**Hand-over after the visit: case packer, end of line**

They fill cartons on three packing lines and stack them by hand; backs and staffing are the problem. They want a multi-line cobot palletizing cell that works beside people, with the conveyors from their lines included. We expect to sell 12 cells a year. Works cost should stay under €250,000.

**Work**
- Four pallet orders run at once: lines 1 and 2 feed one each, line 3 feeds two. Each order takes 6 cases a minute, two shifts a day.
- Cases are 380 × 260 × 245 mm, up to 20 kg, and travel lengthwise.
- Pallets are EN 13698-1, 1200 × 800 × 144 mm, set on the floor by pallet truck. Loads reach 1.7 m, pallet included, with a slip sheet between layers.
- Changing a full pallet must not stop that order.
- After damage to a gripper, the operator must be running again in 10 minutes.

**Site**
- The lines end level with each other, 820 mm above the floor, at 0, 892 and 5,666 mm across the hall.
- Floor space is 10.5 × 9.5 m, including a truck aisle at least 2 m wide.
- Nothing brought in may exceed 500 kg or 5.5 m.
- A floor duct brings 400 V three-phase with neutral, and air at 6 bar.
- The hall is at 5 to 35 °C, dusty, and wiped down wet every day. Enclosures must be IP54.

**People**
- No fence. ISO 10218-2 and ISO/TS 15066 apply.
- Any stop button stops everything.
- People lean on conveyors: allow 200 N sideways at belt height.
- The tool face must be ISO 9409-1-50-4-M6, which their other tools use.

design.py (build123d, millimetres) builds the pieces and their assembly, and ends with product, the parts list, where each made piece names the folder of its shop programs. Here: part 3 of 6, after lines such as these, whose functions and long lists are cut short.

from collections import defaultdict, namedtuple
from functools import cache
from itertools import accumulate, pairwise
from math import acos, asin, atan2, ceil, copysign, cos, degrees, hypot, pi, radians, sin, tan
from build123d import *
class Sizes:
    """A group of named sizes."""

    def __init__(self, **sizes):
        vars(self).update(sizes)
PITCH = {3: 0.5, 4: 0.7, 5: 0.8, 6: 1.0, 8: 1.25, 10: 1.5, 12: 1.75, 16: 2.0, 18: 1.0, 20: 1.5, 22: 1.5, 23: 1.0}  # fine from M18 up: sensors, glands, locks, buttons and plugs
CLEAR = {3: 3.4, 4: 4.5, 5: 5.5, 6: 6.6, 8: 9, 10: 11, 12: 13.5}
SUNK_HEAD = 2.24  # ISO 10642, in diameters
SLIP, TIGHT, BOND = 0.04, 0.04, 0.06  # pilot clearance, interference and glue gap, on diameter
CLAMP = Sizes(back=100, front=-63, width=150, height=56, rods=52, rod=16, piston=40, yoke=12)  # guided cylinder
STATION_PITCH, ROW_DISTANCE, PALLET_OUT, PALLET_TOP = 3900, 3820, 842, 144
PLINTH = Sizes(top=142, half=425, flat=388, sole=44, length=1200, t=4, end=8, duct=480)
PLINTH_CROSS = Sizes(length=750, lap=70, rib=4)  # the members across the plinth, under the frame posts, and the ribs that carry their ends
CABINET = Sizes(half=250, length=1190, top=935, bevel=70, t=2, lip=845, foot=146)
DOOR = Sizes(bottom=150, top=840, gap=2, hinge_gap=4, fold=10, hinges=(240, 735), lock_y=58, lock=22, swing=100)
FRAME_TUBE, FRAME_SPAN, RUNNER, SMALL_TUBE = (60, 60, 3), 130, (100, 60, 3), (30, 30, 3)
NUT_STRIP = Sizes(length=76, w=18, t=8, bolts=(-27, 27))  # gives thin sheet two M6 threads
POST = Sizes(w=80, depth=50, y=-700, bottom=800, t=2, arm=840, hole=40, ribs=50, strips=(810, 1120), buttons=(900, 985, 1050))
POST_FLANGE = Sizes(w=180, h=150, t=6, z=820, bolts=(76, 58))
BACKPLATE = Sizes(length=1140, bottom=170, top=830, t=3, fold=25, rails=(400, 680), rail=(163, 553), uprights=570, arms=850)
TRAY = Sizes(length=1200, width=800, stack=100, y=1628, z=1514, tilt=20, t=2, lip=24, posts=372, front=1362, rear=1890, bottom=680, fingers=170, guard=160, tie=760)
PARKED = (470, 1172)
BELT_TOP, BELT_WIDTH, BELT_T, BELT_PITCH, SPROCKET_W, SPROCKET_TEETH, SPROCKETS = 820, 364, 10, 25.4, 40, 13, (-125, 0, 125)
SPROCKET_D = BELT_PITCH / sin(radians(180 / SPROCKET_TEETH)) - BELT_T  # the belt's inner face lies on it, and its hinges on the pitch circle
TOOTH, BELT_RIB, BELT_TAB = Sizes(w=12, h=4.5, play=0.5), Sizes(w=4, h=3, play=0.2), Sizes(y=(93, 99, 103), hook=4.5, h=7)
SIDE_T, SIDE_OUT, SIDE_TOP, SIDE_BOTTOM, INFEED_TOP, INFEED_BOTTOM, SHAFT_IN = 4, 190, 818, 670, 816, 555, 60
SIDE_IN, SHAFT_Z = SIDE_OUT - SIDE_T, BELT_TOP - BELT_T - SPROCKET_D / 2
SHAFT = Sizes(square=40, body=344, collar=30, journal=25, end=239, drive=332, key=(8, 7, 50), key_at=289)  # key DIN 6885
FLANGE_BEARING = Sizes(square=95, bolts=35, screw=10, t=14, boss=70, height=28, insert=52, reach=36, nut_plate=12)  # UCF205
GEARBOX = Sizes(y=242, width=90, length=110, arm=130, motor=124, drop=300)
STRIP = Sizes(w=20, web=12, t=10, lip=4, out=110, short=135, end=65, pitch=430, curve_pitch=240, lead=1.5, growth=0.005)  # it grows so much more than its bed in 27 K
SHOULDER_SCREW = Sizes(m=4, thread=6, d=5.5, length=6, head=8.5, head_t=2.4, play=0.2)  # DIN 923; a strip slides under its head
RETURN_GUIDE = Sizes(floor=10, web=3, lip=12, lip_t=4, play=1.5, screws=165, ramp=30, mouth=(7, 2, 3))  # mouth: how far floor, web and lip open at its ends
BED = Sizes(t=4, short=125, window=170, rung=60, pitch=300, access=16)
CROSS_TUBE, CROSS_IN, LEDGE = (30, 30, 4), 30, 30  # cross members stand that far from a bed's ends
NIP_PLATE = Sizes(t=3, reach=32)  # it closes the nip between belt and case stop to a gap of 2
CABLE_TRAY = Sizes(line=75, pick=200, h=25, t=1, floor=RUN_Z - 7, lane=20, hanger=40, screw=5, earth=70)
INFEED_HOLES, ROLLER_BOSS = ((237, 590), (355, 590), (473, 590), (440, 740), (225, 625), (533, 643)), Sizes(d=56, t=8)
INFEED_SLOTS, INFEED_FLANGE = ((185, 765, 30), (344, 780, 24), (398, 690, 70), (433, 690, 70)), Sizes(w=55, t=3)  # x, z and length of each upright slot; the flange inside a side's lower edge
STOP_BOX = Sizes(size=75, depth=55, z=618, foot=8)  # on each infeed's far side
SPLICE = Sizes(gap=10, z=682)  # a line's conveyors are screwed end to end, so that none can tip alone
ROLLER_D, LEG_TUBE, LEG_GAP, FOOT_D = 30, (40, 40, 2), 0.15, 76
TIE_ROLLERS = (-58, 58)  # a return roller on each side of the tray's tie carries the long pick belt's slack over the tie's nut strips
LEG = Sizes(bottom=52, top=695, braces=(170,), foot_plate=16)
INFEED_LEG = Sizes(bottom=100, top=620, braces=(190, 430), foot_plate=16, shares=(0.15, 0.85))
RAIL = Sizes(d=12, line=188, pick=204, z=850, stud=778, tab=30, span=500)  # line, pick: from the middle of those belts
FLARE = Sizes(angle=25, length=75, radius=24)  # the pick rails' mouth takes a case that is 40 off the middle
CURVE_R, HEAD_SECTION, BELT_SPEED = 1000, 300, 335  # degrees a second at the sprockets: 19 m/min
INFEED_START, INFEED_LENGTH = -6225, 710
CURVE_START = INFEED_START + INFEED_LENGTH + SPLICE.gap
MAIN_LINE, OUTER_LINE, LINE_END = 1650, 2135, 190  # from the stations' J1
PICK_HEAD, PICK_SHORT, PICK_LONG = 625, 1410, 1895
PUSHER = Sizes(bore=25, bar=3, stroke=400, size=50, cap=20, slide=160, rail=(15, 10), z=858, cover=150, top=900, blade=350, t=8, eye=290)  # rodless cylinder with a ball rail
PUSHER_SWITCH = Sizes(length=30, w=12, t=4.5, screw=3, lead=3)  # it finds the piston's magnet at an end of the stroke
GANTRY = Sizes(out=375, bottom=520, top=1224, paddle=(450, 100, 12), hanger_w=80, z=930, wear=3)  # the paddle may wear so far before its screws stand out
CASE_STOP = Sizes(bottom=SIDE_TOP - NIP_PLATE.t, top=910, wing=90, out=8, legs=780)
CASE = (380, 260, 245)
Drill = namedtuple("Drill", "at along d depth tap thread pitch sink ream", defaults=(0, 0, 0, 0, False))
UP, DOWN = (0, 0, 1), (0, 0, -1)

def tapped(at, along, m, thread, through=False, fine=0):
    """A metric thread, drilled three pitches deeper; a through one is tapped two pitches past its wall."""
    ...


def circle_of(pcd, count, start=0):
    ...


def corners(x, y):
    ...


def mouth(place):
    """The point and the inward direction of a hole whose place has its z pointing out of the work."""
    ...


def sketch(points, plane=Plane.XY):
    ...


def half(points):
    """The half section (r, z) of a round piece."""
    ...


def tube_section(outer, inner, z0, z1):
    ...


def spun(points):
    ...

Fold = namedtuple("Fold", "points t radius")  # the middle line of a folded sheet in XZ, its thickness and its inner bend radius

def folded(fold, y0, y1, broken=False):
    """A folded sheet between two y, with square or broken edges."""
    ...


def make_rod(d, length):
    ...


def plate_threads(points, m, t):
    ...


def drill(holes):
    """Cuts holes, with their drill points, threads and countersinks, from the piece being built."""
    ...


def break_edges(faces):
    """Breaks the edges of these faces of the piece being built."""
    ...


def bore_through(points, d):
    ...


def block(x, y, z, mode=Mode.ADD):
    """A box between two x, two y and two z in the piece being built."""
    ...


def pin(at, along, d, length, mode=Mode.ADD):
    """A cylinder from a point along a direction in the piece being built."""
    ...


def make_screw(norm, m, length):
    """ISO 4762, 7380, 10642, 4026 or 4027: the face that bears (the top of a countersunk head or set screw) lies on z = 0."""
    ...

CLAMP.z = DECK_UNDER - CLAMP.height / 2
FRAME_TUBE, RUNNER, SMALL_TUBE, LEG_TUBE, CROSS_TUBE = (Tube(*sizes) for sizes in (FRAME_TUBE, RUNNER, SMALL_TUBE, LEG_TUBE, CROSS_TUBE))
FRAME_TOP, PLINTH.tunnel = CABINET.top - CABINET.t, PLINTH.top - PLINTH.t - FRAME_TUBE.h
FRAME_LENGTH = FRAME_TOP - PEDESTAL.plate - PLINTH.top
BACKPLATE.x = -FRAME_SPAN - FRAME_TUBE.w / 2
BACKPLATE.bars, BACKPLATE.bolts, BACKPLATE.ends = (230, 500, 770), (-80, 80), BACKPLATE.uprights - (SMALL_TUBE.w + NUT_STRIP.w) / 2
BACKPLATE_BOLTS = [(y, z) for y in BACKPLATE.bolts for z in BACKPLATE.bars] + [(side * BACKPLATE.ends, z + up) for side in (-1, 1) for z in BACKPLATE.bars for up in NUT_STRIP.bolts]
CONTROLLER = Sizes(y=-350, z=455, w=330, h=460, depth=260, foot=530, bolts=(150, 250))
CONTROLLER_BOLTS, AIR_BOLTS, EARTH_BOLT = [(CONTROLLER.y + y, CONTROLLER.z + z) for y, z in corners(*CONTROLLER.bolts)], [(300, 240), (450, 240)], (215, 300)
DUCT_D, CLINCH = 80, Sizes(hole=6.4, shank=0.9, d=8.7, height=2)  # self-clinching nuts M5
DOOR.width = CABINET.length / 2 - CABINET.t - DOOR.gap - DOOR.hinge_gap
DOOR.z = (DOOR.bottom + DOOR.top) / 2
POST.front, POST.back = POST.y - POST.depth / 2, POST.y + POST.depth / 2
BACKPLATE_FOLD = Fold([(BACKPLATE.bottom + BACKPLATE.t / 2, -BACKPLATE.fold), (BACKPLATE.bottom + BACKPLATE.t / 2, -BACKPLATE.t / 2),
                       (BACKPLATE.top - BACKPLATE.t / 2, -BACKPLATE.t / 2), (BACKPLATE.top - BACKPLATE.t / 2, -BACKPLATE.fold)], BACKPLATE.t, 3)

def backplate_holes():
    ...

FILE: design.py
@cache
def make_clinch_nut():
    with BuildPart() as nut:
        revolve(half([(2.5, -CLINCH.shank), (CLINCH.hole / 2, -CLINCH.shank), (CLINCH.hole / 2, 0), (CLINCH.d / 2, 0), (CLINCH.d / 2, CLINCH.height), (2.5, CLINCH.height)]), Axis.Z)
    return nut.part


EARTH_STUD = Sizes(foot=2, length=11)


@cache
def make_earth_stud():
    """A weld stud M5 with a foot for the terminal."""
    with BuildPart() as stud:
        pin((0, 0, 0), UP, 10, EARTH_STUD.foot)
        pin((0, 0, 0), UP, 5, EARTH_STUD.length)
    return stud.part


@cache
def make_earth_lug():
    """A ring terminal with a toothed face; its barrel points along y."""
    with BuildPart() as lug:
        pin((0, 0, 0), UP, 10, 1)
        block((-2.5, 2.5), (0, 10), (0, 1))
        pin((0, 8, 2.5), (0, 1, 0), 4.6, 9)
        bore_through([(0, 0)], 5.3)
    return lug.part


@cache
def make_backplate():
    """Its upper and lower edges are folded back; it is screwed to three bars between the frame posts, and to an upright at each end."""
    with BuildPart() as plate:
        add(folded(BACKPLATE_FOLD, -BACKPLATE.length / 2, BACKPLATE.length / 2))
        bore_through([(z, -y) for y, z in BACKPLATE_BOLTS], CLEAR[6])
        drill(backplate_holes())
    return plate.part


def hat_rail(play=0):
    """The outside of a 35 x 7.5 mounting rail, EN 60715, across y and z."""
    side = [(13.5 + play, -play), (13.5 + play, 6.5 - play), (17.5 + play, 6.5 - play), (17.5 + play, 7.5)]
    return sketch(side + [(-y, z) for y, z in side[::-1]], Plane.YZ)


@cache
def make_din_rail():
    length = BACKPLATE.rail[1] - BACKPLATE.rail[0]
    with BuildPart() as rail:
        extrude(hat_rail(), length / 2, both=True)
        block((-length, length), (-12.5, 12.5), (1, 8), Mode.SUBTRACT)
        bore_through([(12 - length / 2, 0), (length / 2 - 12, 0)], CLEAR[5])
    return rail.part


@cache
def make_rail_device(width, height, depth):
    """Its foot hooks behind the rail's lips; its terminals lie on the steps above and below its face."""
    with BuildPart() as device:
        block((-width / 2, width / 2), (-height / 2, height / 2), (4, depth - 20))
        block((-width / 2, width / 2), (18 - height / 2, height / 2 - 18), (4, depth))
        extrude(hat_rail(0.05), width, both=True, mode=Mode.SUBTRACT)
        block((-width, width), (-16.8, 16.8), (0, 7.5), Mode.SUBTRACT)
    return device.part


@cache
def make_controller():
    c = CONTROLLER
    with BuildPart() as box:
        for height, depth in ((c.foot, 3), (c.h, c.depth)):
            block((c.y - c.w / 2, c.y + c.w / 2), (c.z - height / 2, c.z + height / 2), (0, depth))
        with Locations((c.y, c.z, c.depth)):
            with GridLocations(1, 24, 1, 10):
                Box(220, 10, 6, mode=Mode.SUBTRACT)
        bore_through(CONTROLLER_BOLTS, CLEAR[5])
    return box.part


@cache
def make_air_unit():
    (left, y), (right, _) = AIR_BOLTS
    with BuildPart() as unit:
        block((left - 12, right + 12), (y - 20, y + 20), (0, 3))
        block((left + 15, right - 15), (y - 22, y + 22), (3, 60))
        for x in (left + 42, right - 42):
            pin((x, y - 65, 34), (0, 1, 0), 38, 125)
        bore_through(AIR_BOLTS, CLEAR[5])
    return unit.part


@cache
def make_pallet():
    """EN 13698-1: 1200 x 800 x 144, boards of 22, blocks of 78."""
    rows, lanes = (-527.5, 0, 527.5), ((-350, 100), (0, 145), (350, 100))
    with BuildPart() as pallet:
        for x, w in lanes:
            block((x - w / 2, x + w / 2), (-600, 600), (0, 22))
            for y in rows:
                block((x - w / 2, x + w / 2), (y - 72.5, y + 72.5), (22, 100))
        for y in rows:
            block((-400, 400), (y - 72.5, y + 72.5), (100, 122))
        for x, w in ((-327.5, 145), (-163.75, 100), (0, 145), (163.75, 100), (327.5, 145)):
            block((x - w / 2, x + w / 2), (-600, 600), (122, PALLET_TOP))
    return pallet.part


# ---- slip-sheet tray: its frame lies on the plate's upper face
TRAY_FRAME = Pos(0, TRAY.y, TRAY.z) * Rot(TRAY.tilt, 0, 0) * Pos(0, 0, -TRAY.stack)
TRAY_RAIL = TRAY.width - 40
TIE_PLATE, GUSSET, TRAY_STOP, REST_LIP = Sizes(t=4, drop=13, z=(-26, 17)), 100, Sizes(w=16, t=8, foot=80), (12, 140)  # a tie's screws lie low, clear of the belt's return
STUB_LENGTH = TRAY.posts - SMALL_TUBE.w / 2 - SIDE_OUT - TIE_PLATE.t
TRAY_FOLD = Fold([(TRAY.t / 2 - TRAY.width / 2, -TRAY.lip), (TRAY.t / 2 - TRAY.width / 2, -TRAY.t / 2), (TRAY.width / 2 - TRAY.t / 2, -TRAY.t / 2), (TRAY.width / 2 - TRAY.t / 2, -TRAY.lip)],
                 TRAY.t, 2)
FINGER_FOLD = Fold([(TRAY.posts + SMALL_TUBE.w / 2 - TRAY.length / 2, -TRAY.t - 3), (15, -TRAY.t - 3), (15, TRAY.guard)], 6, 12)  # its foot reaches the rail


def tray_post_length(y):
    under = (TRAY_FRAME * Pos(0, 0, -TRAY.t - SMALL_TUBE.h)).position
    return round(under.Z + (y - under.Y) * tan(radians(TRAY.tilt)) - TRAY.bottom, 2)


@cache
def make_tray():
    return folded(TRAY_FOLD, -TRAY.length / 2, TRAY.length / 2, broken=True)


@cache
def make_tray_finger():
    return folded(FINGER_FOLD, -28, 28)


@cache
def make_tray_stop():
    """It stands before the tray's lower lip, on x = 0, and hooks under it to the side of a rail."""
    s, under = TRAY_STOP, -TRAY.lip - 2
    with BuildPart() as stop:
        extrude(sketch([(-s.w, under - s.w), (s.foot, under - s.w), (s.foot, -8), (10, -8), (10, under), (0, under), (0, TRAY.guard), (-s.w, TRAY.guard)]), s.t)
    return stop.part


@cache
def make_gusset():
    with BuildPart() as gusset:
        extrude(sketch([(8, 0), (GUSSET, 0), (GUSSET, 8), (8, GUSSET), (0, GUSSET), (0, 8)]), 3)
    return gusset.part


@cache
def make_tie_plate():
    with BuildPart() as plate:
        with BuildSketch():
            with Locations((0, sum(TIE_PLATE.z) / 2)):
                RectangleRounded(NUT_STRIP.length, TIE_PLATE.z[1] - TIE_PLATE.z[0], 3)
        extrude(amount=TIE_PLATE.t)
        bore_through([(x, -TIE_PLATE.drop) for x in NUT_STRIP.bolts], CLEAR[6])
    return plate.part


@cache
def make_tool_rest():
    """The shelf under the parked gripper, in the station's x and y."""
    (x, y), post = PARKED, TRAY.posts
    with BuildPart() as rest:
        extrude(sketch([(post - 22, TRAY.front + 22), (post - 22, y - 85), (x + CLAMP.back, y - 85), (x + CLAMP.back, y + 70), (post + 22, TRAY.front + 22)]), 6)
        bore_through([(x - 15, y - 10)], 70)
    return rest.part


@cache
def make_sheet_stack():
    with BuildPart() as stack:
        block((-TRAY.length / 2, TRAY.length / 2), (-TRAY.width / 2, TRAY.width / 2), (0, TRAY.stack))
    return stack.part


@cache
def make_case():
    """One case's outline, straight and turned."""
    with BuildPart() as case:
        with BuildSketch():
            Rectangle(*CASE[:2])
            Rectangle(*CASE[:2], rotation=-55)
        extrude(amount=CASE[2])
    return case.part


# ================================================================ conveyors
# A side plate lies in its own x and y as the conveyor's x and z. Ends that take a shaft are slotted, so that it slides in.
Side = namedtuple("Side", "length tail head rollers holders tabs ties splices hangers bottom top", defaults=(False, None, (), (), (), (), (), (), SIDE_BOTTOM, SIDE_TOP))
Tie = namedtuple("Tie", "x z sides")  # where a tray is screwed on
Curve = namedtuple("Curve", "angle")  # to the left, if positive
ROLLER_Z, DRUM_BOLTS = SHAFT_Z - SPROCKET_D / 2 - BELT_T - ROLLER_D / 2 - 0.05, (-16, 16)
STRIP.z, RETURN_GUIDE.z = BELT_TOP - BELT_T - STRIP.t, ROLLER_Z + ROLLER_D / 2 - RETURN_GUIDE.floor
BED.z, LEDGE_Z = STRIP.z - BED.t, RETURN_GUIDE.z - SIDE_T
CROSS_Z, BELT_RIB.places = BED.z - CROSS_TUBE.h / 2, [side * ((SPROCKET_W + BELT_RIB.w) / 2 + BELT_RIB.play) for side in (-1, 1)]
STUB_Z, SPLICE.bolt = TRAY.bottom + SMALL_TUBE.h / 2, NUT_STRIP.bolts[1] - SPLICE.gap / 2


def side_shafts(s):
    return [SHAFT_IN] * s.tail + [s.length - SHAFT_IN] * (s.head == "shaft")


BEARING_BOLTS = corners(FLANGE_BEARING.bolts, FLANGE_BEARING.bolts)


def side_holes(s):
    """The places of its screws, by their size."""
    m8 = [(x, RAIL.stud) for x in s.holders]
    m8 += {"shaft": [(s.length - SHAFT_IN - GEARBOX.arm, SHAFT_Z)], "drum": [(s.length - SHAFT_IN + a, SHAFT_Z) for a in DRUM_BOLTS], None: []}[s.head]
    m6 = [(x, ROLLER_Z) for x in s.rollers] + [(x, SPLICE.z) for x in s.splices] + [(tie.x + a, tie.z - TIE_PLATE.drop) for tie in s.ties for a in NUT_STRIP.bolts]
    return {8: m8, 6: m6}


@cache
def make_side(s):
    with BuildPart() as plate:
        with BuildSketch():
            with Locations((s.length / 2, (s.bottom + s.top) / 2)):
                Rectangle(s.length, s.top - s.bottom)
            for x in s.tabs:  # the guide rail is welded on them
                with Locations((x, s.top)):
                    Rectangle(RAIL.tab, 2 * (RAIL.z - RAIL.d / 2 - s.top))
            for x in side_shafts(s):
                with Locations((0 if x == SHAFT_IN else s.length, SHAFT_Z)):
                    SlotCenterToCenter(2 * SHAFT_IN, SHAFT.collar + 2, mode=Mode.SUBTRACT)
            if s.bottom == INFEED_BOTTOM:
                for x, z, length in INFEED_SLOTS:
                    with Locations((x, z)):
                        SlotOverall(length, 10, rotation=90, mode=Mode.SUBTRACT)
                with Locations(*INFEED_HOLES):
                    Circle(4.5, mode=Mode.SUBTRACT)
        extrude(amount=SIDE_T)
        break_edges(plate.faces().filter_by(Plane.XY))
        for m, points in side_holes(s).items():
            if points:
                bore_through(points, CLEAR[m])
        if s.head == "drum":
            bore_through([(s.length - SHAFT_IN, SHAFT_Z)], 12)
    return plate.part


@cache
def make_infeed_flange():
    """It is notched for the legs; its edge on y = 0 is welded to the side plate."""
    with BuildPart() as flange:
        with BuildSketch():
            Rectangle(INFEED_LENGTH, INFEED_FLANGE.w, align=(Align.CENTER, Align.MIN))
            with Locations(*(((share - 0.5) * INFEED_LENGTH, 0) for share in INFEED_LEG.shares)):
                Rectangle(LEG_TUBE.w + 2, 2 * LEG_TUBE.h + 2, mode=Mode.SUBTRACT)
        extrude(amount=INFEED_FLANGE.t)
        break_edges(flange.faces().filter_by(Plane.XY))
    return flange.part


def nut_plate_holes():
    return plate_threads(BEARING_BOLTS, FLANGE_BEARING.screw, FLANGE_BEARING.nut_plate)


@cache
def make_nut_plate():
    """Welded on a side plate, it carries a flange bearing and takes its screws, since the belt leaves no room for nuts."""
    b = FLANGE_BEARING
    with BuildPart() as plate:
        with BuildSketch():
            RectangleRounded(b.square, b.square, 8)
            with Locations((-b.square / 2, 0)):
                SlotCenterToCenter(b.square, SHAFT.collar + 2, mode=Mode.SUBTRACT)
        extrude(amount=b.nut_plate)
        drill(nut_plate_holes())
    return plate.part


def curve_inside(outer):
    return CURVE_R + SIDE_IN if outer else CURVE_R - SIDE_OUT


@cache
def make_curved_side(angle, outer):
    """A rolled plate about z, from +x on."""
    with BuildPart() as plate:
        revolve(tube_section(2 * (curve_inside(outer) + SIDE_T), 2 * curve_inside(outer), SIDE_BOTTOM, SIDE_TOP), Axis.Z, angle)
        break_edges(plate.faces().filter_by(GeomType.CYLINDER))
    return plate.part


def curve_ledge_holes(angle, outer):
    r = CURVE_R + (RETURN_GUIDE.screws if outer else -RETURN_GUIDE.screws)
    return plate_threads([circle_of(2 * r, 1, angle * share)[0] for share in screw_shares(Curve(angle))], SHOULDER_SCREW.m, SIDE_T)


@cache
def make_ledge(angle, outer):
    """It carries a return guide round a curve."""
    r = curve_inside(outer) - LEDGE if outer else curve_inside(outer) + SIDE_T
    with BuildPart() as ledge:
        revolve(tube_section(2 * (r + LEDGE), 2 * r, 0, SIDE_T), Axis.Z, angle)
        break_edges(ledge.faces().filter_by(Plane.XY))
        drill(curve_ledge_holes(angle, outer))
    return ledge.part


def advance(section, share=1):
    """From a section's start to a share of its length."""
    if isinstance(section, Side):
        return Pos(section.length * share)
    r = CURVE_R if section.angle > 0 else -CURVE_R
    return Pos(0, r) * Rot(0, 0, section.angle * share) * Pos(0, -r)


def starts(sections):
    """The frame at each section's start, and the one at the head end."""
    frames = [Location()]
    for section in sections:
        frames.append(frames[-1] * advance(section))
    return frames


def lane(sections, y, width, tail=0, head=0):
    """A band along a conveyor, y to the left of its middle, that stops short of its tail and of its head."""
    frames = starts(sections)
    ends = [frames[0] * Pos(tail), *frames[1:-1], frames[-1] * Pos(-head)]
    with BuildSketch() as band:
        with BuildLine():
            for side in (y - width / 2, y + width / 2):
                for section, frame, (a, b) in zip(sections, frames, pairwise(ends)):
                    a, b = (a * Pos(0, side)).position, (b * Pos(0, side)).position
                    Line(a, b) if isinstance(section, Side) else ThreePointArc(a, (frame * advance(section, 0.5) * Pos(0, side)).position, b)
            for end in (ends[0], ends[-1]):
                Line((end * Pos(0, y - width / 2)).position, (end * Pos(0, y + width / 2)).position)
        make_face()
    return band.sketch


def belt_section():
    """Across the belt, with its inner face on y = 0. Each row of pockets that the teeth drive is drawn as one groove"""
    inner, stem, tip = BELT_TAB.y
    tab = [(inner, 0), (inner, -BELT_TAB.h), (tip, -BELT_TAB.h), (tip, -BELT_TAB.hook), (stem, -BELT_TAB.hook), (stem, 0)]
    with BuildSketch() as section:
        Rectangle(BELT_WIDTH, BELT_T, align=(Align.CENTER, Align.MIN))
        with Locations(*((y, 0) for y in SPROCKETS)):
            Rectangle(TOOTH.w + 2 * TOOTH.play, 2 * (TOOTH.h + TOOTH.play), mode=Mode.SUBTRACT)
        with Locations(*((y, 0) for y in BELT_RIB.places)):
            Rectangle(BELT_RIB.w, BELT_RIB.h, align=(Align.CENTER, Align.MAX))
        Polygon(*tab, align=None)
        Polygon(*((-y, z) for y, z in tab[::-1]), align=None)
    return section.sketch

@cache
def make_belt(sections):
    """A closed modular belt; its hooked tabs run under the wear strips' lips, and the middle sprockets track it between two ribs.
    It needs no take-up: its slack hangs between the rollers and glides of the return. Its links and that sag are left out"""
    frames, upright = starts(sections), Pos(0, 0, SPROCKET_D / 2) * Rot(0, 0, 90) * Rot(90, 0, 0) * belt_section()
    with BuildPart() as belt:
        for s, frame in zip(sections, frames):
            for face in (upright, Rot(180, 0, 0) * upright):
                if isinstance(s, Side):
                    extrude(frame * Pos(SHAFT_IN * s.tail, 0, SHAFT_Z) * face, s.length - SHAFT_IN * (s.tail + bool(s.head)), dir=frame.x_axis.direction)
                else:
                    revolve(frame * Pos(0, 0, SHAFT_Z) * face, Axis((0, copysign(CURVE_R, s.angle), 0), (0, 0, s.angle)).located(frame), abs(s.angle))
        for end in (Pos(SHAFT_IN, 0, SHAFT_Z) * Rot(0, 0, 180), frames[-1] * Pos(-SHAFT_IN, 0, SHAFT_Z)):
            revolve(end * upright, Axis.Y.located(end), 180)
    return belt.part


def bed_span(s):
    return BED.short * s.tail, s.length - BED.short * bool(s.head)


def bay_marks(s):
    """Where a straight section may have cross members: at both ends of its bed, and on a straight conveyor at most 950 apart."""
    (start, end), count = bed_span(s), int(s.length // 950) + 1 if s.tail and s.head else 1
    return [start + CROSS_IN + (end - start - 2 * CROSS_IN) * i / count for i in range(count + 1)]


def cross_places(sections):
    """Where two straight sections meet, they have none."""
    places = []
    for k, (s, frame) in enumerate(zip(sections, starts(sections))):
        if isinstance(s, Side):
            before, after = (0 <= i < len(sections) and isinstance(sections[i], Side) for i in (k - 1, k + 1))
            marks = bay_marks(s)
            places += [(k, frame * Pos(x)) for x in marks[before:len(marks) - after]]
    return places


def section_length(s):
    return CURVE_R * radians(abs(s.angle)) if isinstance(s, Curve) else s.length


def screw_shares(s):
    """The wear strips' screws, by their share of a section's length: near both ends of its bed and in each bay, or one in a very short bed."""
    if isinstance(s, Curve):
        length = section_length(s)
        count = ceil((length - 2 * STRIP.end) / STRIP.curve_pitch)
        return [(STRIP.end + (length - 2 * STRIP.end) * k / count) / length for k in range(count + 1)]
    (start, end), bays = bed_span(s), [(a, b, round((b - a) / STRIP.pitch)) for a, b in pairwise(bay_marks(s))]
    if end - start < 3 * STRIP.end:
        return [(start + end) / 2 / s.length]
    return [x / s.length for x in (start + STRIP.end, *(a + (b - a) * (k + 0.5) / count for a, b, count in bays for k in range(count)), end - STRIP.end)]


def strip_screws(sections, y):
    return [frame * advance(s, share) * Pos(0, y) for s, frame in zip(sections, starts(sections)) for share in screw_shares(s)]


def bed_holes(s):
    return plate_threads([tuple(at.position)[:2] for y in (-STRIP.out, STRIP.out) for at in strip_screws((s,), y)], SHOULDER_SCREW.m, BED.t)


@cache
def make_bed(s):
    """It carries the wear strips along their whole length. Welded to both sides, it makes the frame a channel that can neither sway nor buckle.."""
    with BuildPart() as bed:
        with BuildSketch():
            if isinstance(s, Side):
                start, end = bed_span(s)
                add(lane((s,), 0, 2 * SIDE_IN, start, s.length - end))
                if count := int((end - start) // BED.pitch):
                    pitch = (end - start - BED.rung) / count
                    with Locations(*((start + BED.rung / 2 + pitch * (k + 0.5), 0) for k in range(count))):
                        RectangleRounded(pitch - BED.rung, BED.window, 40, mode=Mode.SUBTRACT)
            else:
                add(lane((s,), 0, 2 * SIDE_IN))
                with Locations(*(advance(s, (a + b) / 2) for a, b in pairwise(screw_shares(s)))):
                    Circle(BED.window / 2, mode=Mode.SUBTRACT)
                with Locations(*strip_screws((s,), RETURN_GUIDE.screws), *strip_screws((s,), -RETURN_GUIDE.screws)):  # a driver reaches the return guides' screws through these
                    Circle(BED.access / 2, mode=Mode.SUBTRACT)
        extrude(amount=BED.t, dir=UP)
        drill(bed_holes(s))
    return bed.part


def cut_screw_seats(places):
    """A strip's first screw stands in a round hole and takes the belt's drag. The others stand in slots, which are the longer the further they are from it, so that the strip grows freely."""
    s, runs = SHOULDER_SCREW, list(accumulate((b.position - a.position).length for a, b in pairwise(places)))
    for d, z in ((s.d + 0.5, 0), (s.head + 0.5, s.length - s.play)):
        with BuildSketch(Plane.XY.offset(z)) as seats:
            with Locations(places[0]):
                Circle(d / 2)
            for place, run in zip(places[1:], runs):
                with Locations(place):
                    SlotCenterToCenter(2 * ceil(run * STRIP.growth), d)
        extrude(seats.sketch, STRIP.t, mode=Mode.SUBTRACT)


@cache
def make_wear_strip(sections, y):
    """One length from tail to head, standing on z = 0; its lip is chamfered where the belt runs on."""
    with BuildPart() as strip:
        extrude(Pos(0, 0, STRIP.t - STRIP.lip) * lane(sections, y, STRIP.w, STRIP.short, STRIP.short), STRIP.lip - 0.05, dir=UP)
        chamfer(strip.faces().sort_by(Axis.X)[0].edges(), STRIP.lead)
        extrude(lane(sections, y, STRIP.web, STRIP.short + 2 * STRIP.lead, STRIP.short), STRIP.t - STRIP.lip, dir=UP)
        cut_screw_seats(strip_screws(sections, y))
    return strip.part


def guide_channel(side, opened=(0, 0, 0)):
    """The room for the belt's edge in a return guide on the left (1) or right (-1), across x = 0."""
    g, (floor, web, lip) = RETURN_GUIDE, opened
    inner, outer, low, high = side * (SIDE_IN - LEDGE - 5), side * (SIDE_IN - g.web + web), g.floor - floor, g.floor + BELT_T + g.play + lip
    return sketch([(inner, low), (outer, low), (outer, high), (inner, high)], Plane.YZ)


@cache
def make_return_guide(curve, side):
    """A C round the edge of the belt's return in a curve to the left, standing on z = 0: it carries the edge, takes its pull across the curve and holds it down. Both its ends are flared."""
    g, axis = RETURN_GUIDE, Axis((0, CURVE_R, 0), UP)
    top, ends = g.floor + BELT_T + g.play + g.lip_t, g.ramp / section_length(curve)
    outline = [(LEDGE, 0), (0, 0), (0, top), (g.lip, top), (g.lip, g.floor), (LEDGE, g.floor)]
    with BuildPart() as guide:
        revolve(sketch([(side * (SIDE_IN - y), z) for y, z in outline], Plane.YZ), axis, abs(curve.angle))
        revolve(guide_channel(side), axis, abs(curve.angle), mode=Mode.SUBTRACT)
        for end, throat in ((0, ends), (1, 1 - ends)):
            loft([advance(curve, end) * guide_channel(side, g.mouth), advance(curve, throat) * guide_channel(side, [-0.2] * 3)], mode=Mode.SUBTRACT)
        cut_screw_seats(strip_screws((curve,), side * g.screws))
    return guide.part


@cache
def make_shoulder_screw():
    """DIN 923; its shoulder bears on z = 0."""
    s = SHOULDER_SCREW
    top = s.length + s.head_t
    with BuildPart() as body:
        revolve(half([(0, -s.thread), (s.m / 2, -s.thread), (s.m / 2, 0), (s.d / 2, 0), (s.d / 2, s.length), (s.head / 2, s.length), (s.head / 2, top), (0, top)]), Axis.Z)
        block((-s.head, s.head), (-0.6, 0.6), (top - s.head_t / 2, top), Mode.SUBTRACT)
    return body.part


@cache
def make_nip_plate():
    """It is welded between the sides of a pick conveyor, before the case stop."""
    with BuildPart() as plate:
        block((-NIP_PLATE.reach, 0), (-SIDE_IN, SIDE_IN), (0, NIP_PLATE.t))
        break_edges(plate.faces().filter_by(Plane.XY))
    return plate.part


@cache
def make_glide():
    """It closes a leg's top, and the belt's return slides over its dome."""
    w, rise = LEG_TUBE.w / 2, ROLLER_Z + ROLLER_D / 2 - LEG.top
    with BuildPart() as glide:
        with BuildSketch(Plane.XZ):
            with BuildLine():
                Polyline((w, 2), (w, 0), (-w, 0), (-w, 2))
                ThreePointArc((-w, 2), (0, rise), (w, 2))
            make_face()
        extrude(amount=w - 1, both=True)
        with BuildSketch():
            RectangleRounded(*[2 * (w - LEG_TUBE.wall) + TIGHT] * 2, 1)
        extrude(amount=-12)
    return glide.part


def hanger_places(sections):
    return [frame * Pos(x) for s, frame in zip(sections, starts(sections)) if isinstance(s, Side) for x in s.hangers]


@cache
def make_cable_tray(sections, width, tail, head):
    t = CABLE_TRAY
    with BuildPart() as tray:
        extrude(Pos(0, 0, t.floor - t.t) * lane(sections, 0, width, tail, head), t.t, dir=UP)
        for side in (-1, 1):
            extrude(Pos(0, 0, t.floor) * lane(sections, side * (width - t.t) / 2, t.t, tail, head), t.h - t.t, dir=UP)
        for at in (*hanger_places(sections), hanger_places(sections)[0] * Pos(t.earth)):
            pin((at * Pos(0, 0, t.floor)).position, DOWN, CLEAR[t.screw], t.t, Mode.SUBTRACT)
    return tray.part


# A cable tray's hanger is welded under the left side plate; its own x is the conveyor's y
HANGER_FOLD = Fold([(SIDE_OUT - SIDE_T / 2, SIDE_BOTTOM), *((y, CABLE_TRAY.floor - CABLE_TRAY.t - SIDE_T / 2) for y in (SIDE_OUT - SIDE_T / 2, -CABLE_TRAY.line / 2))], SIDE_T, 5)


def cable_hanger_holes():
    return [tapped((0, 0, CABLE_TRAY.floor - CABLE_TRAY.t), DOWN, CABLE_TRAY.screw, SIDE_T, True)]


@cache
def make_cable_hanger():
    with BuildPart() as hanger:
        add(folded(HANGER_FOLD, -CABLE_TRAY.hanger / 2, CABLE_TRAY.hanger / 2))
        drill(cable_hanger_holes())
    return hanger.part


STOP_BOX.x = (INFEED_HOLES[0][0] + INFEED_HOLES[1][0]) / 2


def stop_box_holes():
    return [tapped((x, SIDE_OUT, z), (0, 1, 0), 8, STOP_BOX.foot, True) for x, z in INFEED_HOLES[:2]]


@cache
def make_stop_box():
    b, ((left, z), (right, _)) = STOP_BOX, INFEED_HOLES[:2]
    with BuildPart() as box:
        block((b.x - b.size / 2, b.x + b.size / 2), (SIDE_OUT, SIDE_OUT + b.depth), (b.z - b.size / 2, b.z + b.size / 2))
        fillet(box.edges().filter_by(Axis.Y), 6)
        block((left - 10, right + 10), (SIDE_OUT, SIDE_OUT + b.foot), (z - 9, z + 9))
        pin((b.x, SIDE_OUT + b.depth, b.z), (0, 1, 0), 28, 14)
        pin((b.x, SIDE_OUT + b.depth + 14, b.z), (0, 1, 0), 40, 14)
        pin((b.x, SIDE_OUT + b.depth / 2, b.z - b.size / 2), DOWN, 20, 20)
        drill(stop_box_holes())
    return box.part


@cache
def make_roller_boss():
    with BuildPart() as boss:
        pin((0, 0, 0), UP, ROLLER_BOSS.d, ROLLER_BOSS.t)
        bore_through([(0, 0)], CLEAR[6])
    return boss.part


def foot_plate_holes():
    return plate_threads([(0, 0)], 16, LEG.foot_plate)


@cache
def make_foot_plate():
    with BuildPart() as plate:
        with BuildSketch():
            RectangleRounded(LEG_TUBE.w, LEG_TUBE.h, LEG_TUBE.wall + 1)
        extrude(amount=LEG.foot_plate)
        drill(foot_plate_holes())
    return plate.part


FOOT_STEM = (22, 140)


@cache
def make_foot(lug):
    """A levelling foot M16; a lug takes a floor anchor."""
    with BuildPart() as foot:
        revolve(half([(0, 0), (FOOT_D / 2, 0), (FOOT_D / 2, 6), (14, 16), (11, FOOT_STEM[0]), (8, FOOT_STEM[0]), (8, FOOT_STEM[1]), (0, FOOT_STEM[1])]), Axis.Z)
        if lug:
            with BuildSketch():
                with Locations((0, -35)):
                    SlotOverall(76, 34, rotation=90)
            extrude(amount=5)
            bore_through([(0, -55)], CLEAR[12])
    return foot.part


SHAFT.shoulder = SIDE_OUT + FLANGE_BEARING.nut_plate + 2


def journal(end):
    """(r, z) of one end of a conveyor shaft, from the square part outward."""
    r = (SHAFT.journal - 0.02) / 2
    return [(SHAFT.collar / 2, SHAFT.body / 2), (SHAFT.collar / 2, SHAFT.shoulder), (r, SHAFT.shoulder), (r, end - 1), (r - 1, end)]


@cache
def make_conveyor_shaft(driven):
    with BuildPart() as shaft:
        Box(SHAFT.square, SHAFT.square, SHAFT.body)
        for sign, end in ((1, SHAFT.drive if driven else SHAFT.end), (-1, SHAFT.end)):
            revolve(half([(r, sign * z) for r, z in [(0, SHAFT.body / 2), *journal(end), (0, end)]]), Axis.Z)
        if driven:
            add(KEY_PLACE * make_key(), mode=Mode.SUBTRACT)
    return shaft.part


KEY_PLACE = Pos(0, SHAFT.journal / 2 - 4, SHAFT.key_at) * Rot(-90, 0, 0)


@cache
def make_key():
    with BuildPart() as key:
        with BuildSketch():
            SlotOverall(SHAFT.key[2], SHAFT.key[0], rotation=90)
        extrude(amount=SHAFT.key[1])
    return key.part


def toothed_drum(width, rows):
    """A drum that the belt lies on, with a row of teeth for each row of its pockets."""
    r = SPROCKET_D / 2 - 0.02
    with BuildPart() as drum:
        Cylinder(r, width)
        with BuildSketch(*(Plane.XY.offset(z) for z in rows)):
            with PolarLocations(0, SPROCKET_TEETH):
                Polygon((r - 1, -5), (r + TOOTH.h, -2.5), (r + TOOTH.h, 2.5), (r - 1, 5), align=None)
        extrude(amount=TOOTH.w / 2, both=True)
    return drum.part


SPROCKET_HUB, SPROCKET_BORE = 36, SHAFT.square + 0.5  # it slides on unmachined square bar, which strays by 0.3
SET_SCREW = Pos(0, SPROCKET_HUB, 27.5) * Rot(-90, 0, 0)


def sprocket_holes():
    return [tapped(*mouth(SET_SCREW), 6, SPROCKET_HUB - SHAFT.square / 2, True)]


@cache
def make_sprocket():
    with BuildPart() as sprocket:
        add(toothed_drum(SPROCKET_W, (0,)))
        Cylinder(SPROCKET_HUB, 70)
        Box(SPROCKET_BORE, SPROCKET_BORE, 70, mode=Mode.SUBTRACT)
        drill(sprocket_holes())
    return sprocket.part


def insert_seat(gap):
    r, low, high = FLANGE_BEARING.insert / 2 + gap, 8 - gap, 22 + gap  # the insert's spherical seat
    return [(r - 2, 2), (r - 2, low), (r, low), (r, high), (r - 2, high), (r - 2, FLANGE_BEARING.height)]


@cache
def make_bearing_housing():
    b = FLANGE_BEARING
    with BuildPart() as housing:
        with BuildSketch():
            RectangleRounded(b.square, b.square, 12)
        extrude(amount=b.t)
        pin((0, 0, 0), UP, b.boss, b.height)
        revolve(half([(0, 0), (insert_seat(0.05)[0][0], 0), *insert_seat(0.05), (0, b.height)]), Axis.Z, mode=Mode.SUBTRACT)
        bore_through(BEARING_BOLTS, 12)
    return housing.part


@cache
def make_bearing_insert():
    with BuildPart() as insert:
        revolve(half([(SHAFT.journal / 2, 2), *insert_seat(0), (17, FLANGE_BEARING.height), *((r, FLANGE_BEARING.reach) for r in (17, SHAFT.journal / 2))]), Axis.Z)
    return insert.part


@cache
def make_gearmotor_case(side):
    """A worm gearmotor about y with its motor hanging down and its torque arm toward -x, for the left (1) or right (-1) side."""
    g = GEARBOX
    mid = side * (g.y + g.width / 2)
    with BuildPart() as case:
        with Locations((0, mid, -8)):
            Box(g.length, g.width - 8, g.length + 16)
        fillet(case.edges().filter_by(Axis.Y), 14)
        pin((0, side * g.y, 0), (0, side, 0), 84, g.width)
        with Locations((0, mid, 0)):
            add(spun([(0, -65), (36, -65), (36, -85), (56, -95), (56, -105), (g.motor / 2 - 9, -105), (g.motor / 2 - 9, 60 - g.drop), (g.motor / 2, 60 - g.drop), (g.motor / 2, 14 - g.drop),
                      (g.motor / 2 - 14, -g.drop), (0, -g.drop)]))
            with PolarLocations(g.motor / 2 - 6, 12, 15):
                with Locations((0, 0, -175)):
                    Box(12, 4, 130)
        block((-g.motor / 2 - 35, -40), (mid - 36, mid + 36), (-205, -125))
        with BuildSketch(Plane.XZ.offset(-side * (g.y + 2))):
            with Locations((-g.arm / 2, 0)):
                SlotCenterToCenter(g.arm, 36)
        extrude(amount=2, both=True)
        pin((-g.arm, side * SIDE_OUT, 0), (0, side, 0), 20, g.y - SIDE_OUT)
        pin((-g.arm, 0, 0), (0, side, 0), CLEAR[8], g.y + 10, Mode.SUBTRACT)
        pin((0, 0, 0), (0, side, 0), 40.1, g.y + g.width, Mode.SUBTRACT)
        pin((0, mid - 15.1, 0), (0, 1, 0), 70.2, 30.2, Mode.SUBTRACT)
    return case.part


@cache
def make_gearmotor_output():
    """Its hollow shaft with the worm wheel, along z."""
    with BuildPart() as sleeve:
        revolve(tube_section(40, SHAFT.journal, GEARBOX.y, GEARBOX.y + GEARBOX.width), Axis.Z)
        revolve(tube_section(70, 40, GEARBOX.y + GEARBOX.width / 2 - 15, GEARBOX.y + GEARBOX.width / 2 + 15), Axis.Z)
        block((-4.01, 4.01), (0, SHAFT.journal / 2 + 3.3), (GEARBOX.y, GEARBOX.y + GEARBOX.width), Mode.SUBTRACT)
    return sleeve.part


def drum_holes():
    return [tapped((x, 0, side * SIDE_IN), (0, 0, -side), 8, 18) for x in DRUM_BOLTS for side in (-1, 1)]


@cache
def make_drum_axle():
    with BuildPart() as axle:
        Cylinder(28, 2 * SIDE_IN)
        Cylinder(36, 300)
        drill(drum_holes())
    return axle.part


@cache
def make_drum_shell():
    with BuildPart() as shell:
        add(toothed_drum(BELT_WIDTH, SPROCKETS))
        Cylinder(28.05, BELT_WIDTH, mode=Mode.SUBTRACT)
        Cylinder(36.5, 300.2, mode=Mode.SUBTRACT)
        for y in BELT_RIB.places:
            revolve(tube_section(SPROCKET_D, SPROCKET_D - 2 * BELT_RIB.h - 2, y - BELT_RIB.w / 2 - 1, y + BELT_RIB.w / 2 + 1), Axis.Z, mode=Mode.SUBTRACT)
        for side in (-1, 1):  # the belt's tabs pass in these
            revolve(tube_section(SPROCKET_D, SPROCKET_D - 2 * BELT_TAB.h - 2, side * (BELT_TAB.y[0] - 2), side * (BELT_TAB.y[2] + 2)), Axis.Z, mode=Mode.SUBTRACT)
    return shell.part


def roller_holes():
    return [tapped((0, 0, side * SIDE_IN), (0, 0, -side), 6, 12) for side in (-1, 1)]


@cache
def make_return_roller():
    """Its tube turns on its spindle; both are drawn as one fixed piece"""
    with BuildPart() as roller:
        Cylinder(ROLLER_D / 2, 2 * SIDE_IN - 6)
        Cylinder(6, 2 * SIDE_IN)
        drill(roller_holes())
    return roller.part


HOLDER_STUD = 14


@cache
def make_rail_holder(y, arm):
    """A guide rail clamp for the left side, with an M8 stud; it grips the rail from behind."""
    with BuildPart() as holder:
        pin((-14, y, RAIL.z), (1, 0, 0), 20, 28)
        block((-14, 14), (y - 10, y - 3), (RAIL.z - 10, RAIL.z + 10), Mode.SUBTRACT)
        pin((0, y, RAIL.z), (0, 1, 0), 12, arm)
        block((-16, 16), (SIDE_OUT, SIDE_OUT + 48), (RAIL.stud - 16, RAIL.stud + 16))
        block((-16, 16), (SIDE_OUT + 26, SIDE_OUT + 48), (RAIL.stud, RAIL.z + 14))
        pin((0, SIDE_OUT + 37, RAIL.z + 14), UP, 24, 14)
        pin((0, SIDE_OUT, RAIL.stud), (0, -1, 0), 8, HOLDER_STUD)
        pin((-20, y, RAIL.z), (1, 0, 0), RAIL.d, 40, Mode.SUBTRACT)
    return holder.part


STOP_FOLD = Fold([(SIDE_T / 2, -SIDE_OUT), *((x, SIDE_OUT + CASE_STOP.out + SIDE_T / 2) for x in (SIDE_T / 2, -CASE_STOP.wing))], SIDE_T, 5)
EYE_Z = CASE_STOP.top - 25
EYE_PLACE = Pos(25 - CASE_STOP.wing, EYE_Z, SIDE_OUT + CASE_STOP.out + SIDE_T)


def case_stop_holes():
    return [tapped(*mouth(EYE_PLACE), 18, SIDE_T, True)]


@cache
def make_case_stop():
    with BuildPart() as plate:
        add(folded(STOP_FOLD, CASE_STOP.legs, CASE_STOP.top, broken=True))
        for z in ((12 - SIDE_OUT, SIDE_OUT - 12), (SIDE_OUT, 2 * SIDE_OUT)):  # two legs stay, which are welded to the sides' ends
            block((-2 * CASE_STOP.wing, 2 * SIDE_T), (0, CASE_STOP.bottom), z, Mode.SUBTRACT)
        drill(case_stop_holes())
    return plate.part


def eye_bracket_holes():
    return plate_threads([(0, EYE_Z)], 18, SIDE_T)


@cache
def make_eye_bracket():
    """It holds the photo-eye that times a pusher."""
    with BuildPart() as bracket:
        with BuildSketch():
            with Locations((0, EYE_Z - 40)):
                RectangleRounded(50, 130, 6)
        extrude(amount=SIDE_T)
        drill(eye_bracket_holes())
    return bracket.part


# ---- pushers: the cylinder lies along y, its slide on its -x side is parked at -y
PUSHER.length, PUSHER.parked, PUSHER.face = PUSHER.stroke + PUSHER.slide + 2 * PUSHER.cap, -PUSHER.stroke / 2, -PUSHER.size / 2 - 18
PUSHER.thrust = round(pi / 4 * PUSHER.bore ** 2 * PUSHER.bar / 10)
PUSHER_BOLTS, SLIDE_BOLTS = corners(14, 14), [(PUSHER.parked + y, z) for y, z in corners(50, 15)]
PUSHER_SWITCH.places = [Pos(PUSHER.size / 2, y) * Rot(0, 90, 0) for y in (PUSHER.parked, PUSHER.parked + PUSHER.stroke)]
PUSHER.x, PUSHER.shift = 56, PUSHER.length / 2 - SIDE_OUT - PUSHER.t  # its middle lies beyond the conveyor's end, and toward the pick conveyor
PUSHER.edge, PUSHER.ports = 42, PUSHER.shift - PUSHER.length / 2 + 14  # the cover's edge before the cylinder; both ports lie in one end cap


def pusher_holes():
    ends = [tapped((x, side * PUSHER.length / 2, z), (0, -side, 0), 6, 11) for side in (-1, 1) for x, z in PUSHER_BOLTS]
    return ends + [tapped(*mouth(place), PUSHER_SWITCH.screw, 8) for place in PUSHER_SWITCH.places]


def ball_rail(play):
    """A profile rail of size 15, with a ball track in each flank."""
    (w, h), x = PUSHER.rail, -PUSHER.size / 2
    flank = [(x, w / 2 + play), (x - 0.3 * h, w / 2 + play), (x - 0.5 * h, w / 2 - 2 + play), (x - 0.7 * h, w / 2 + play), (x - h - play, w / 2 + play)]
    return sketch(flank + [(x, -z) for x, z in flank[::-1]], Plane.XZ)


@cache
def make_pusher_barrel():
    h = PUSHER.size / 2
    with BuildPart() as barrel:
        Box(PUSHER.size, PUSHER.length, PUSHER.size)
        extrude(ball_rail(0), PUSHER.length / 2 - PUSHER.cap, both=True)
        for side in (-1, 1):
            block((-h - 12, -h), (side * PUSHER.length / 2, side * (PUSHER.length / 2 - PUSHER.cap)), (-h, h))
        drill(pusher_holes())
    return barrel.part


def slide_holes():
    return [tapped((PUSHER.face, y, z), (1, 0, 0), 6, 11) for y, z in SLIDE_BOLTS]


@cache
def make_pusher_slide():
    """It runs on two ball carriages, one at each of its ends."""
    h = PUSHER.size / 2
    with BuildPart() as slide:
        block((PUSHER.face, -h - 0.5), (PUSHER.parked - PUSHER.slide / 2, PUSHER.parked + PUSHER.slide / 2), (-h, h))
        extrude(ball_rail(0.05), PUSHER.length / 2, both=True, mode=Mode.SUBTRACT)
        drill(slide_holes())
    return slide.part


@cache
def make_pusher_switch():
    """It lies on z = 0, and its cable leaves toward -y."""
    s = PUSHER_SWITCH
    with BuildPart() as switch:
        with BuildSketch():
            RectangleRounded(s.w, s.length, 2)
        extrude(amount=s.t)
        bore_through([(0, 0)], CLEAR[s.screw])
    return switch.part


def paddle_fold(reach):
    """An angle on the slide; its own z is the cylinder's y."""
    x, y = PUSHER.face - PUSHER.t / 2, PUSHER.parked - PUSHER.slide / 2 - 12
    return Fold([(x, PUSHER.parked + PUSHER.slide / 2), (x, y), (x - reach, y)], PUSHER.t, 15)


def hanger_holes():
    x, y = paddle_fold(GANTRY.hanger).points[-1]
    return [tapped((x + 30, across, y + PUSHER.t / 2), DOWN, 6, PUSHER.t, True) for across in GANTRY.bolts]


@cache
def make_paddle(reach, width):
    with BuildPart() as paddle:
        add(folded(paddle_fold(reach), -width / 2, width / 2, broken=True))
        for y, z in SLIDE_BOLTS:
            pin((PUSHER.face, z, y), (-1, 0, 0), CLEAR[6], PUSHER.t, Mode.SUBTRACT)
    return paddle.part


@cache
def make_gantry_hanger():
    with BuildPart() as hanger:
        add(make_paddle(GANTRY.hanger, GANTRY.hanger_w))
        drill(hanger_holes())
    return hanger.part


def cover_fold():
    """Its own x is the cylinder's y."""
    x, top = PUSHER.length / 2 + 1.5, PUSHER.top - PUSHER.z - 1.5
    return Fold([(-x, -65), (-x, top), (x, top), (x, -65)], 3, 4)


@cache
def make_pusher_cover():
    with BuildPart() as cover:
        add(folded(cover_fold(), PUSHER.edge - PUSHER.cover, PUSHER.edge, broken=True))
        block((-PUSHER.length, PUSHER.length), (PUSHER.edge - 40, PUSHER.edge), (-PUSHER.length, 813 - PUSHER.z), Mode.SUBTRACT)  # clears the pick conveyor's bearing
        for y, z in PUSHER_BOLTS:
            pin((-PUSHER.length, y, z), (1, 0, 0), CLEAR[6], 2 * PUSHER.length, Mode.SUBTRACT)
    return cover.part


@cache
def make_pusher_arm():
    """It lies as a side plate does, with the conveyor's end on x = 0, and steps over the bearing."""
    with BuildPart() as arm:
        extrude(sketch([(-130, 810), (-12, 810), (-12, 784), (60, 784), (140, 802), (140, SIDE_TOP), (-130, SIDE_TOP)]), PUSHER.t)
    return arm.part


GANTRY.cylinder = GANTRY.top - FRAME_TUBE.h - PUSHER.size / 2 - 8
GANTRY.hanger = GANTRY.cylinder + PUSHER.face - PUSHER.t / 2 - GANTRY.z + 30
GANTRY.bolts = (-22, 22)
GANTRY.beam = GANTRY.out + PUSHER.shift + PUSHER.length / 2 + 12
GANTRY.foot = GANTRY.out - FRAME_TUBE.w / 2 - SIDE_IN + LEG_GAP


@cache
def make_gantry_lug():
    with BuildPart() as lug:
        block((-25, 25), (-28, PUSHER.size / 2 + 8), (0, SIDE_T))
        bore_through(PUSHER_BOLTS, CLEAR[6])
    return lug.part


def gantry_paddle_holes():
    return [Drill((x, 0, GANTRY.paddle[2]), DOWN, CLEAR[6], GANTRY.paddle[2] + 1, sink=SUNK_HEAD * 6 + 2 * GANTRY.wear) for x in GANTRY.bolts]


@cache
def make_gantry_paddle():
    with BuildPart() as paddle:
        with BuildSketch():
            RectangleRounded(*GANTRY.paddle[:2], 6)
        extrude(amount=GANTRY.paddle[2])
        drill(gantry_paddle_holes())
    return paddle.part


def s_curve(tail, angle, middle, before, head, ties=()):
    return (Side(tail, True, splices=(SPLICE.bolt,), hangers=(100,)), Curve(angle), Side(middle, rollers=(100, middle - 100), hangers=(150, middle - 150)), Curve(-angle),
            Side(before, rollers=(100,) * (before > 400), ties=ties, hangers=(before - 165,)), Side(HEAD_SECTION, head=head, splices=(HEAD_SECTION - SPLICE.bolt,)))


def straight(length, holders, tabs, ties, splices=(), hangers=()):
    count = int(length // 1000)
    return (Side(length, True, "shaft", tuple(round(length * (k + 1) / (count + 1)) for k in range(count)), holders, tabs, ties, splices, hangers),)


def line(start, holder, posts, hangers=()):
    """A long straight from the x of start to the last station; posts are the x of the trays' posts on its right."""
    length = LAST + LINE_END - start
    run = length - LINE_END - PUSHER.eye - 60 - holder
    count = int(run // RAIL.span) + 1
    tabs = tuple(round(holder + run * (k + 1) / count) for k in range(count))
    return straight(length, (holder,), tabs, tuple(Tie(x - start, TRAY.tie, (-1,)) for x in posts), (SPLICE.bolt,), hangers)


def pick(tail, rollers=()):
    """rollers: the places of its return rollers, from the tray's tie."""
    length, tie = tail - PICK_HEAD, Tie(tail - TRAY.front, STUB_Z, (-1, 1))
    return (Side(length, True, "shaft", tuple(tie.x + x for x in rollers), (285, length - 270), ties=(tie,), hangers=(250, length - 355)),)


def fitted_curve(tail, angle, middle, end, head, tied=0):
    """An S-curve from CURVE_START to the x of end; tied is the side on which the first station's tray is screwed to it."""
    after = CURVE_START + starts(s_curve(tail, angle, middle, 1, head))[4].position.X
    return s_curve(tail, angle, middle, round(end - after - HEAD_SECTION, 1), head, (Tie(round(FIRST - TRAY.posts - after, 1), TRAY.tie, (tied,)),) * bool(tied))


FIRST, LAST = -STATION_PITCH / 2, STATION_PITCH / 2
FAR_START, NEAR_START = -2535, -1725
INFEED = (Side(INFEED_LENGTH, True, "shaft", (300,), splices=(INFEED_LENGTH - SPLICE.bolt,), bottom=INFEED_BOTTOM, top=INFEED_TOP),)
OUTER_CURVE = fitted_curve(440, 60, 580, FAR_START - SPLICE.gap, "shaft")
INNER_CURVE = fitted_curve(530, 60, 1050, FIRST + LINE_END, "drum", 1)
NEAR_CURVE = fitted_curve(840, -18.5, 1050, NEAR_START - SPLICE.gap, "drum", -1)
FAR_STRAIGHT = line(FAR_START, 125, [LAST - TRAY.posts], tuple(range(330, 4300, 1280)))
NEAR_STRAIGHT = line(NEAR_START, 290, [FIRST + TRAY.posts, LAST - TRAY.posts])
SHORT_PICK, LONG_PICK = pick(PICK_SHORT), pick(PICK_LONG, TIE_ROLLERS)
SIDES = {"Infeed side": INFEED[0], "Far side": FAR_STRAIGHT[0], "Near side": NEAR_STRAIGHT[0], "Short pick side": SHORT_PICK[0], "Long pick side": LONG_PICK[0],
         "Outer tail side": OUTER_CURVE[0], "Inner tail side": INNER_CURVE[0], "Near tail side": NEAR_CURVE[0], "Short middle side": OUTER_CURVE[2], "Long middle side": INNER_CURVE[2],
         "Outer run side": OUTER_CURVE[4], "Inner run side": INNER_CURVE[4], "Near run side": NEAR_CURVE[4], "Head side": OUTER_CURVE[5], "Drum side": INNER_CURVE[5]}
CURVED_SIDES = {"Wide outer side": (60, True), "Wide inner side": (60, False), "Shallow outer side": (18.5, True), "Shallow inner side": (18.5, False)}
BEDS = {name.replace("side", "bed"): side for name, side in SIDES.items() if name != "Drum side"} | {"Wide bed": Curve(60), "Shallow bed": Curve(18.5)}
# Each cable tray's sections and width, and how far it stops short of their tail and head, where cables come and go
CABLE_TRAYS = {"Outer curve": (OUTER_CURVE[:-1], CABLE_TRAY.line, 40, 130), "Inner curve": (INNER_CURVE[:-1], CABLE_TRAY.line, 40, 130), "Near curve": (NEAR_CURVE[:-1], CABLE_TRAY.line, 40, 140),
               "Far straight": (FAR_STRAIGHT, CABLE_TRAY.line, 40, 420), "Short pick": (SHORT_PICK, CABLE_TRAY.pick, 160, 175), "Long pick": (LONG_PICK, CABLE_TRAY.pick, 160, 175)}
RAILS = {"Far rail": FAR_STRAIGHT, "Near rail": NEAR_STRAIGHT, "Short pick rail": SHORT_PICK, "Long pick rail": LONG_PICK}


def rail_span(sections):
    s, = sections
    return s.holders[0] - 110, s.tabs[-1] + 20 if s.tabs else s.length - CASE_STOP.wing - 10


def flared_path(sections):
    """The corners of a pick rail, whose first end is bent outward, toward its own +x."""
    (start, end), angle = rail_span(sections), radians(FLARE.angle)
    return (FLARE.length * sin(angle), 0, 0), (0, 0, FLARE.length * cos(angle)), (0, 0, end - start)


@cache
def make_guide_rail(sections):
    start, end = rail_span(sections)
    if sections[0].tabs:
        return make_rod(RAIL.d, end - start)
    with BuildPart() as rail:
        with BuildLine() as path:
            FilletPolyline(*flared_path(sections), radius=FLARE.radius)
        with BuildSketch(Plane(flared_path(sections)[-1])):
            Circle(RAIL.d / 2)
        sweep(path=path.line)
    return rail.part


# Plain sawn lengths: section, length and the mitre of the far end
TUBES = {
    "Plinth cross member": (FRAME_TUBE, PLINTH_CROSS.length, 0), "Middle runner": (RUNNER, 2 * FRAME_SPAN - FRAME_TUBE.w, 0),
    "Backplate arm": (SMALL_TUBE, BACKPLATE.uprights - FRAME_SPAN - (SMALL_TUBE.w + FRAME_TUBE.w) / 2, 0),
    "Runner": (RUNNER, (PLINTH.length - FRAME_TUBE.w) / 2 - FRAME_SPAN, 0), "Frame post": (FRAME_TUBE, FRAME_LENGTH, 0), "Mullion": (SMALL_TUBE, CABINET.lip - DOOR.bottom, 0),
    "Panel rib": (SMALL_TUBE, FRAME_TOP - DOOR.bottom, 0), "Post arm": (FRAME_TUBE._replace(w=POST.w), -POST.back - CABINET.length / 2 - POST_FLANGE.t, 0),
    "Tray rail": (SMALL_TUBE, TRAY_RAIL, 0), "Tray beam": (SMALL_TUBE, 2 * TRAY.posts - SMALL_TUBE.w, 0), "Tray stub": (SMALL_TUBE, STUB_LENGTH, 0),
    "Front tray post": (SMALL_TUBE, tray_post_length(TRAY.front), TRAY.tilt), "Rear tray post": (SMALL_TUBE, tray_post_length(TRAY.rear), TRAY.tilt),
    "Tray tie": (SMALL_TUBE, TRAY.rear - SMALL_TUBE.w / 2 - MAIN_LINE - SIDE_OUT - TIE_PLATE.t, 0),
    "Short tray tie": (SMALL_TUBE, OUTER_LINE - SIDE_OUT - TIE_PLATE.t - TRAY.rear - SMALL_TUBE.w / 2, 0), "Cover tie": (SMALL_TUBE, 2 * PUSHER.shift, 0),
    "Leg": (LEG_TUBE, LEG.top - LEG.bottom, 0), "Curve leg": (LEG_TUBE, round(LEDGE_Z - LEG.bottom, 1), 0), "Infeed leg": (LEG_TUBE, INFEED_LEG.top - INFEED_LEG.bottom, 0),
    "Leg brace": (SMALL_TUBE, 2 * (SIDE_IN - LEG_GAP - LEG_TUBE.w), 0), "Cross member": (CROSS_TUBE, 2 * SIDE_IN, 0),
    "Gantry post": (FRAME_TUBE, GANTRY.top - FRAME_TUBE.h / 2 - GANTRY.bottom, 45), "Gantry beam": (FRAME_TUBE, GANTRY.beam, 45), "Gantry foot": (LEG_TUBE, GANTRY.foot, 0)}


# ================================================================ where each copy stands, what holds it, and when it goes in
SHAPES, PIECES, PLACES, BODIES = {}, {}, defaultdict(list), defaultdict(list, frame=[])
JOINS, JOINTS, COUPLES, DRIVES, STOPS, TOOLS, CABLES = [], [], [], [], [], [], []
BEND, FEEDS, PORTS, EYE_SEATS = 3.05, {}, {}, {}  # a cable's bend in diameters; the last corners of each conveyor motor's cable and of each pusher's two hoses
SWITCH_FEEDS = defaultdict(list)  # the last corners of the cables of each pusher's two switches
NAVY, GREY, BLUE, STAINLESS = "#0c2f5a paint", "#8f8c88 paint", "#0840e0 plastic", "stainless steel"
AIR_HOSE, EARTH_WIRE = "#202428 plastic", "#7fa82a plastic"
CAST, ALLOY, SHEET_ALLOY, INOX = "aluminium A356", "aluminium 6061-T6", "aluminium 5052-H32", "stainless steel 304"


def threads_of(holes):
    return [dict(male=False, d=h.tap, pitch=h.pitch, **{"from": list(h.at), "to": list(Vector(h.at) + Vector(h.along) * h.thread)}) for h in holes if h.tap]


def thread(male, d, start, end, fine=0):
    return {"male": male, "d": d, "pitch": fine or PITCH[d], "from": list(start), "to": list(end)}


def made(name, shape, material, finish, **more):
    SHAPES[name], PIECES[name] = shape, dict(folder=name.lower().replace(" ", "_").replace("-", "_"), material=material, finish=finish, **more)

def bought(name, shape, sold_as, grams, finish="steel", material="steel", **more):
    SHAPES[name], PIECES[name] = shape, dict(bought=sold_as, grams=grams, finish=finish, material=material, **more)


def standard(name, shape, size, **more):
    SHAPES[name], PIECES[name] = shape, dict(bought=size, **more)


def screw(norm, m, length):
    """Cap screws are class 12.9 and zinc-flake coated, the others stainless A4-80, blackened if countersunk; all have a locking patch."""
    name = {"ISO4762": "Cap screw", "ISO7380": "Button screw", "ISO10642": "Sunk screw", "ISO4026": "Set screw"}[norm] + f" M{m}x{length}"
    standard(name, make_screw(norm, m, length), f"{norm} M{m}x{length}", finish={"ISO4762": "zinc steel", "ISO10642": "blackened steel"}.get(norm, STAINLESS))
    return name


def latest(name):
    return f"{name}-{len(PLACES[name])}"


def copies(name):
    return [at * SHAPES[name] for at in PLACES[name]]


def point(frame, x=0, y=0, z=0):
    return [round(v, 3) for v in (frame * Pos(x, y, z)).position]


def way(frame, direction=UP):
    return [round(v, 6) for v in (frame * Pos(direction)).position - frame.position]


Corner = namedtuple("Corner", "body at radius")
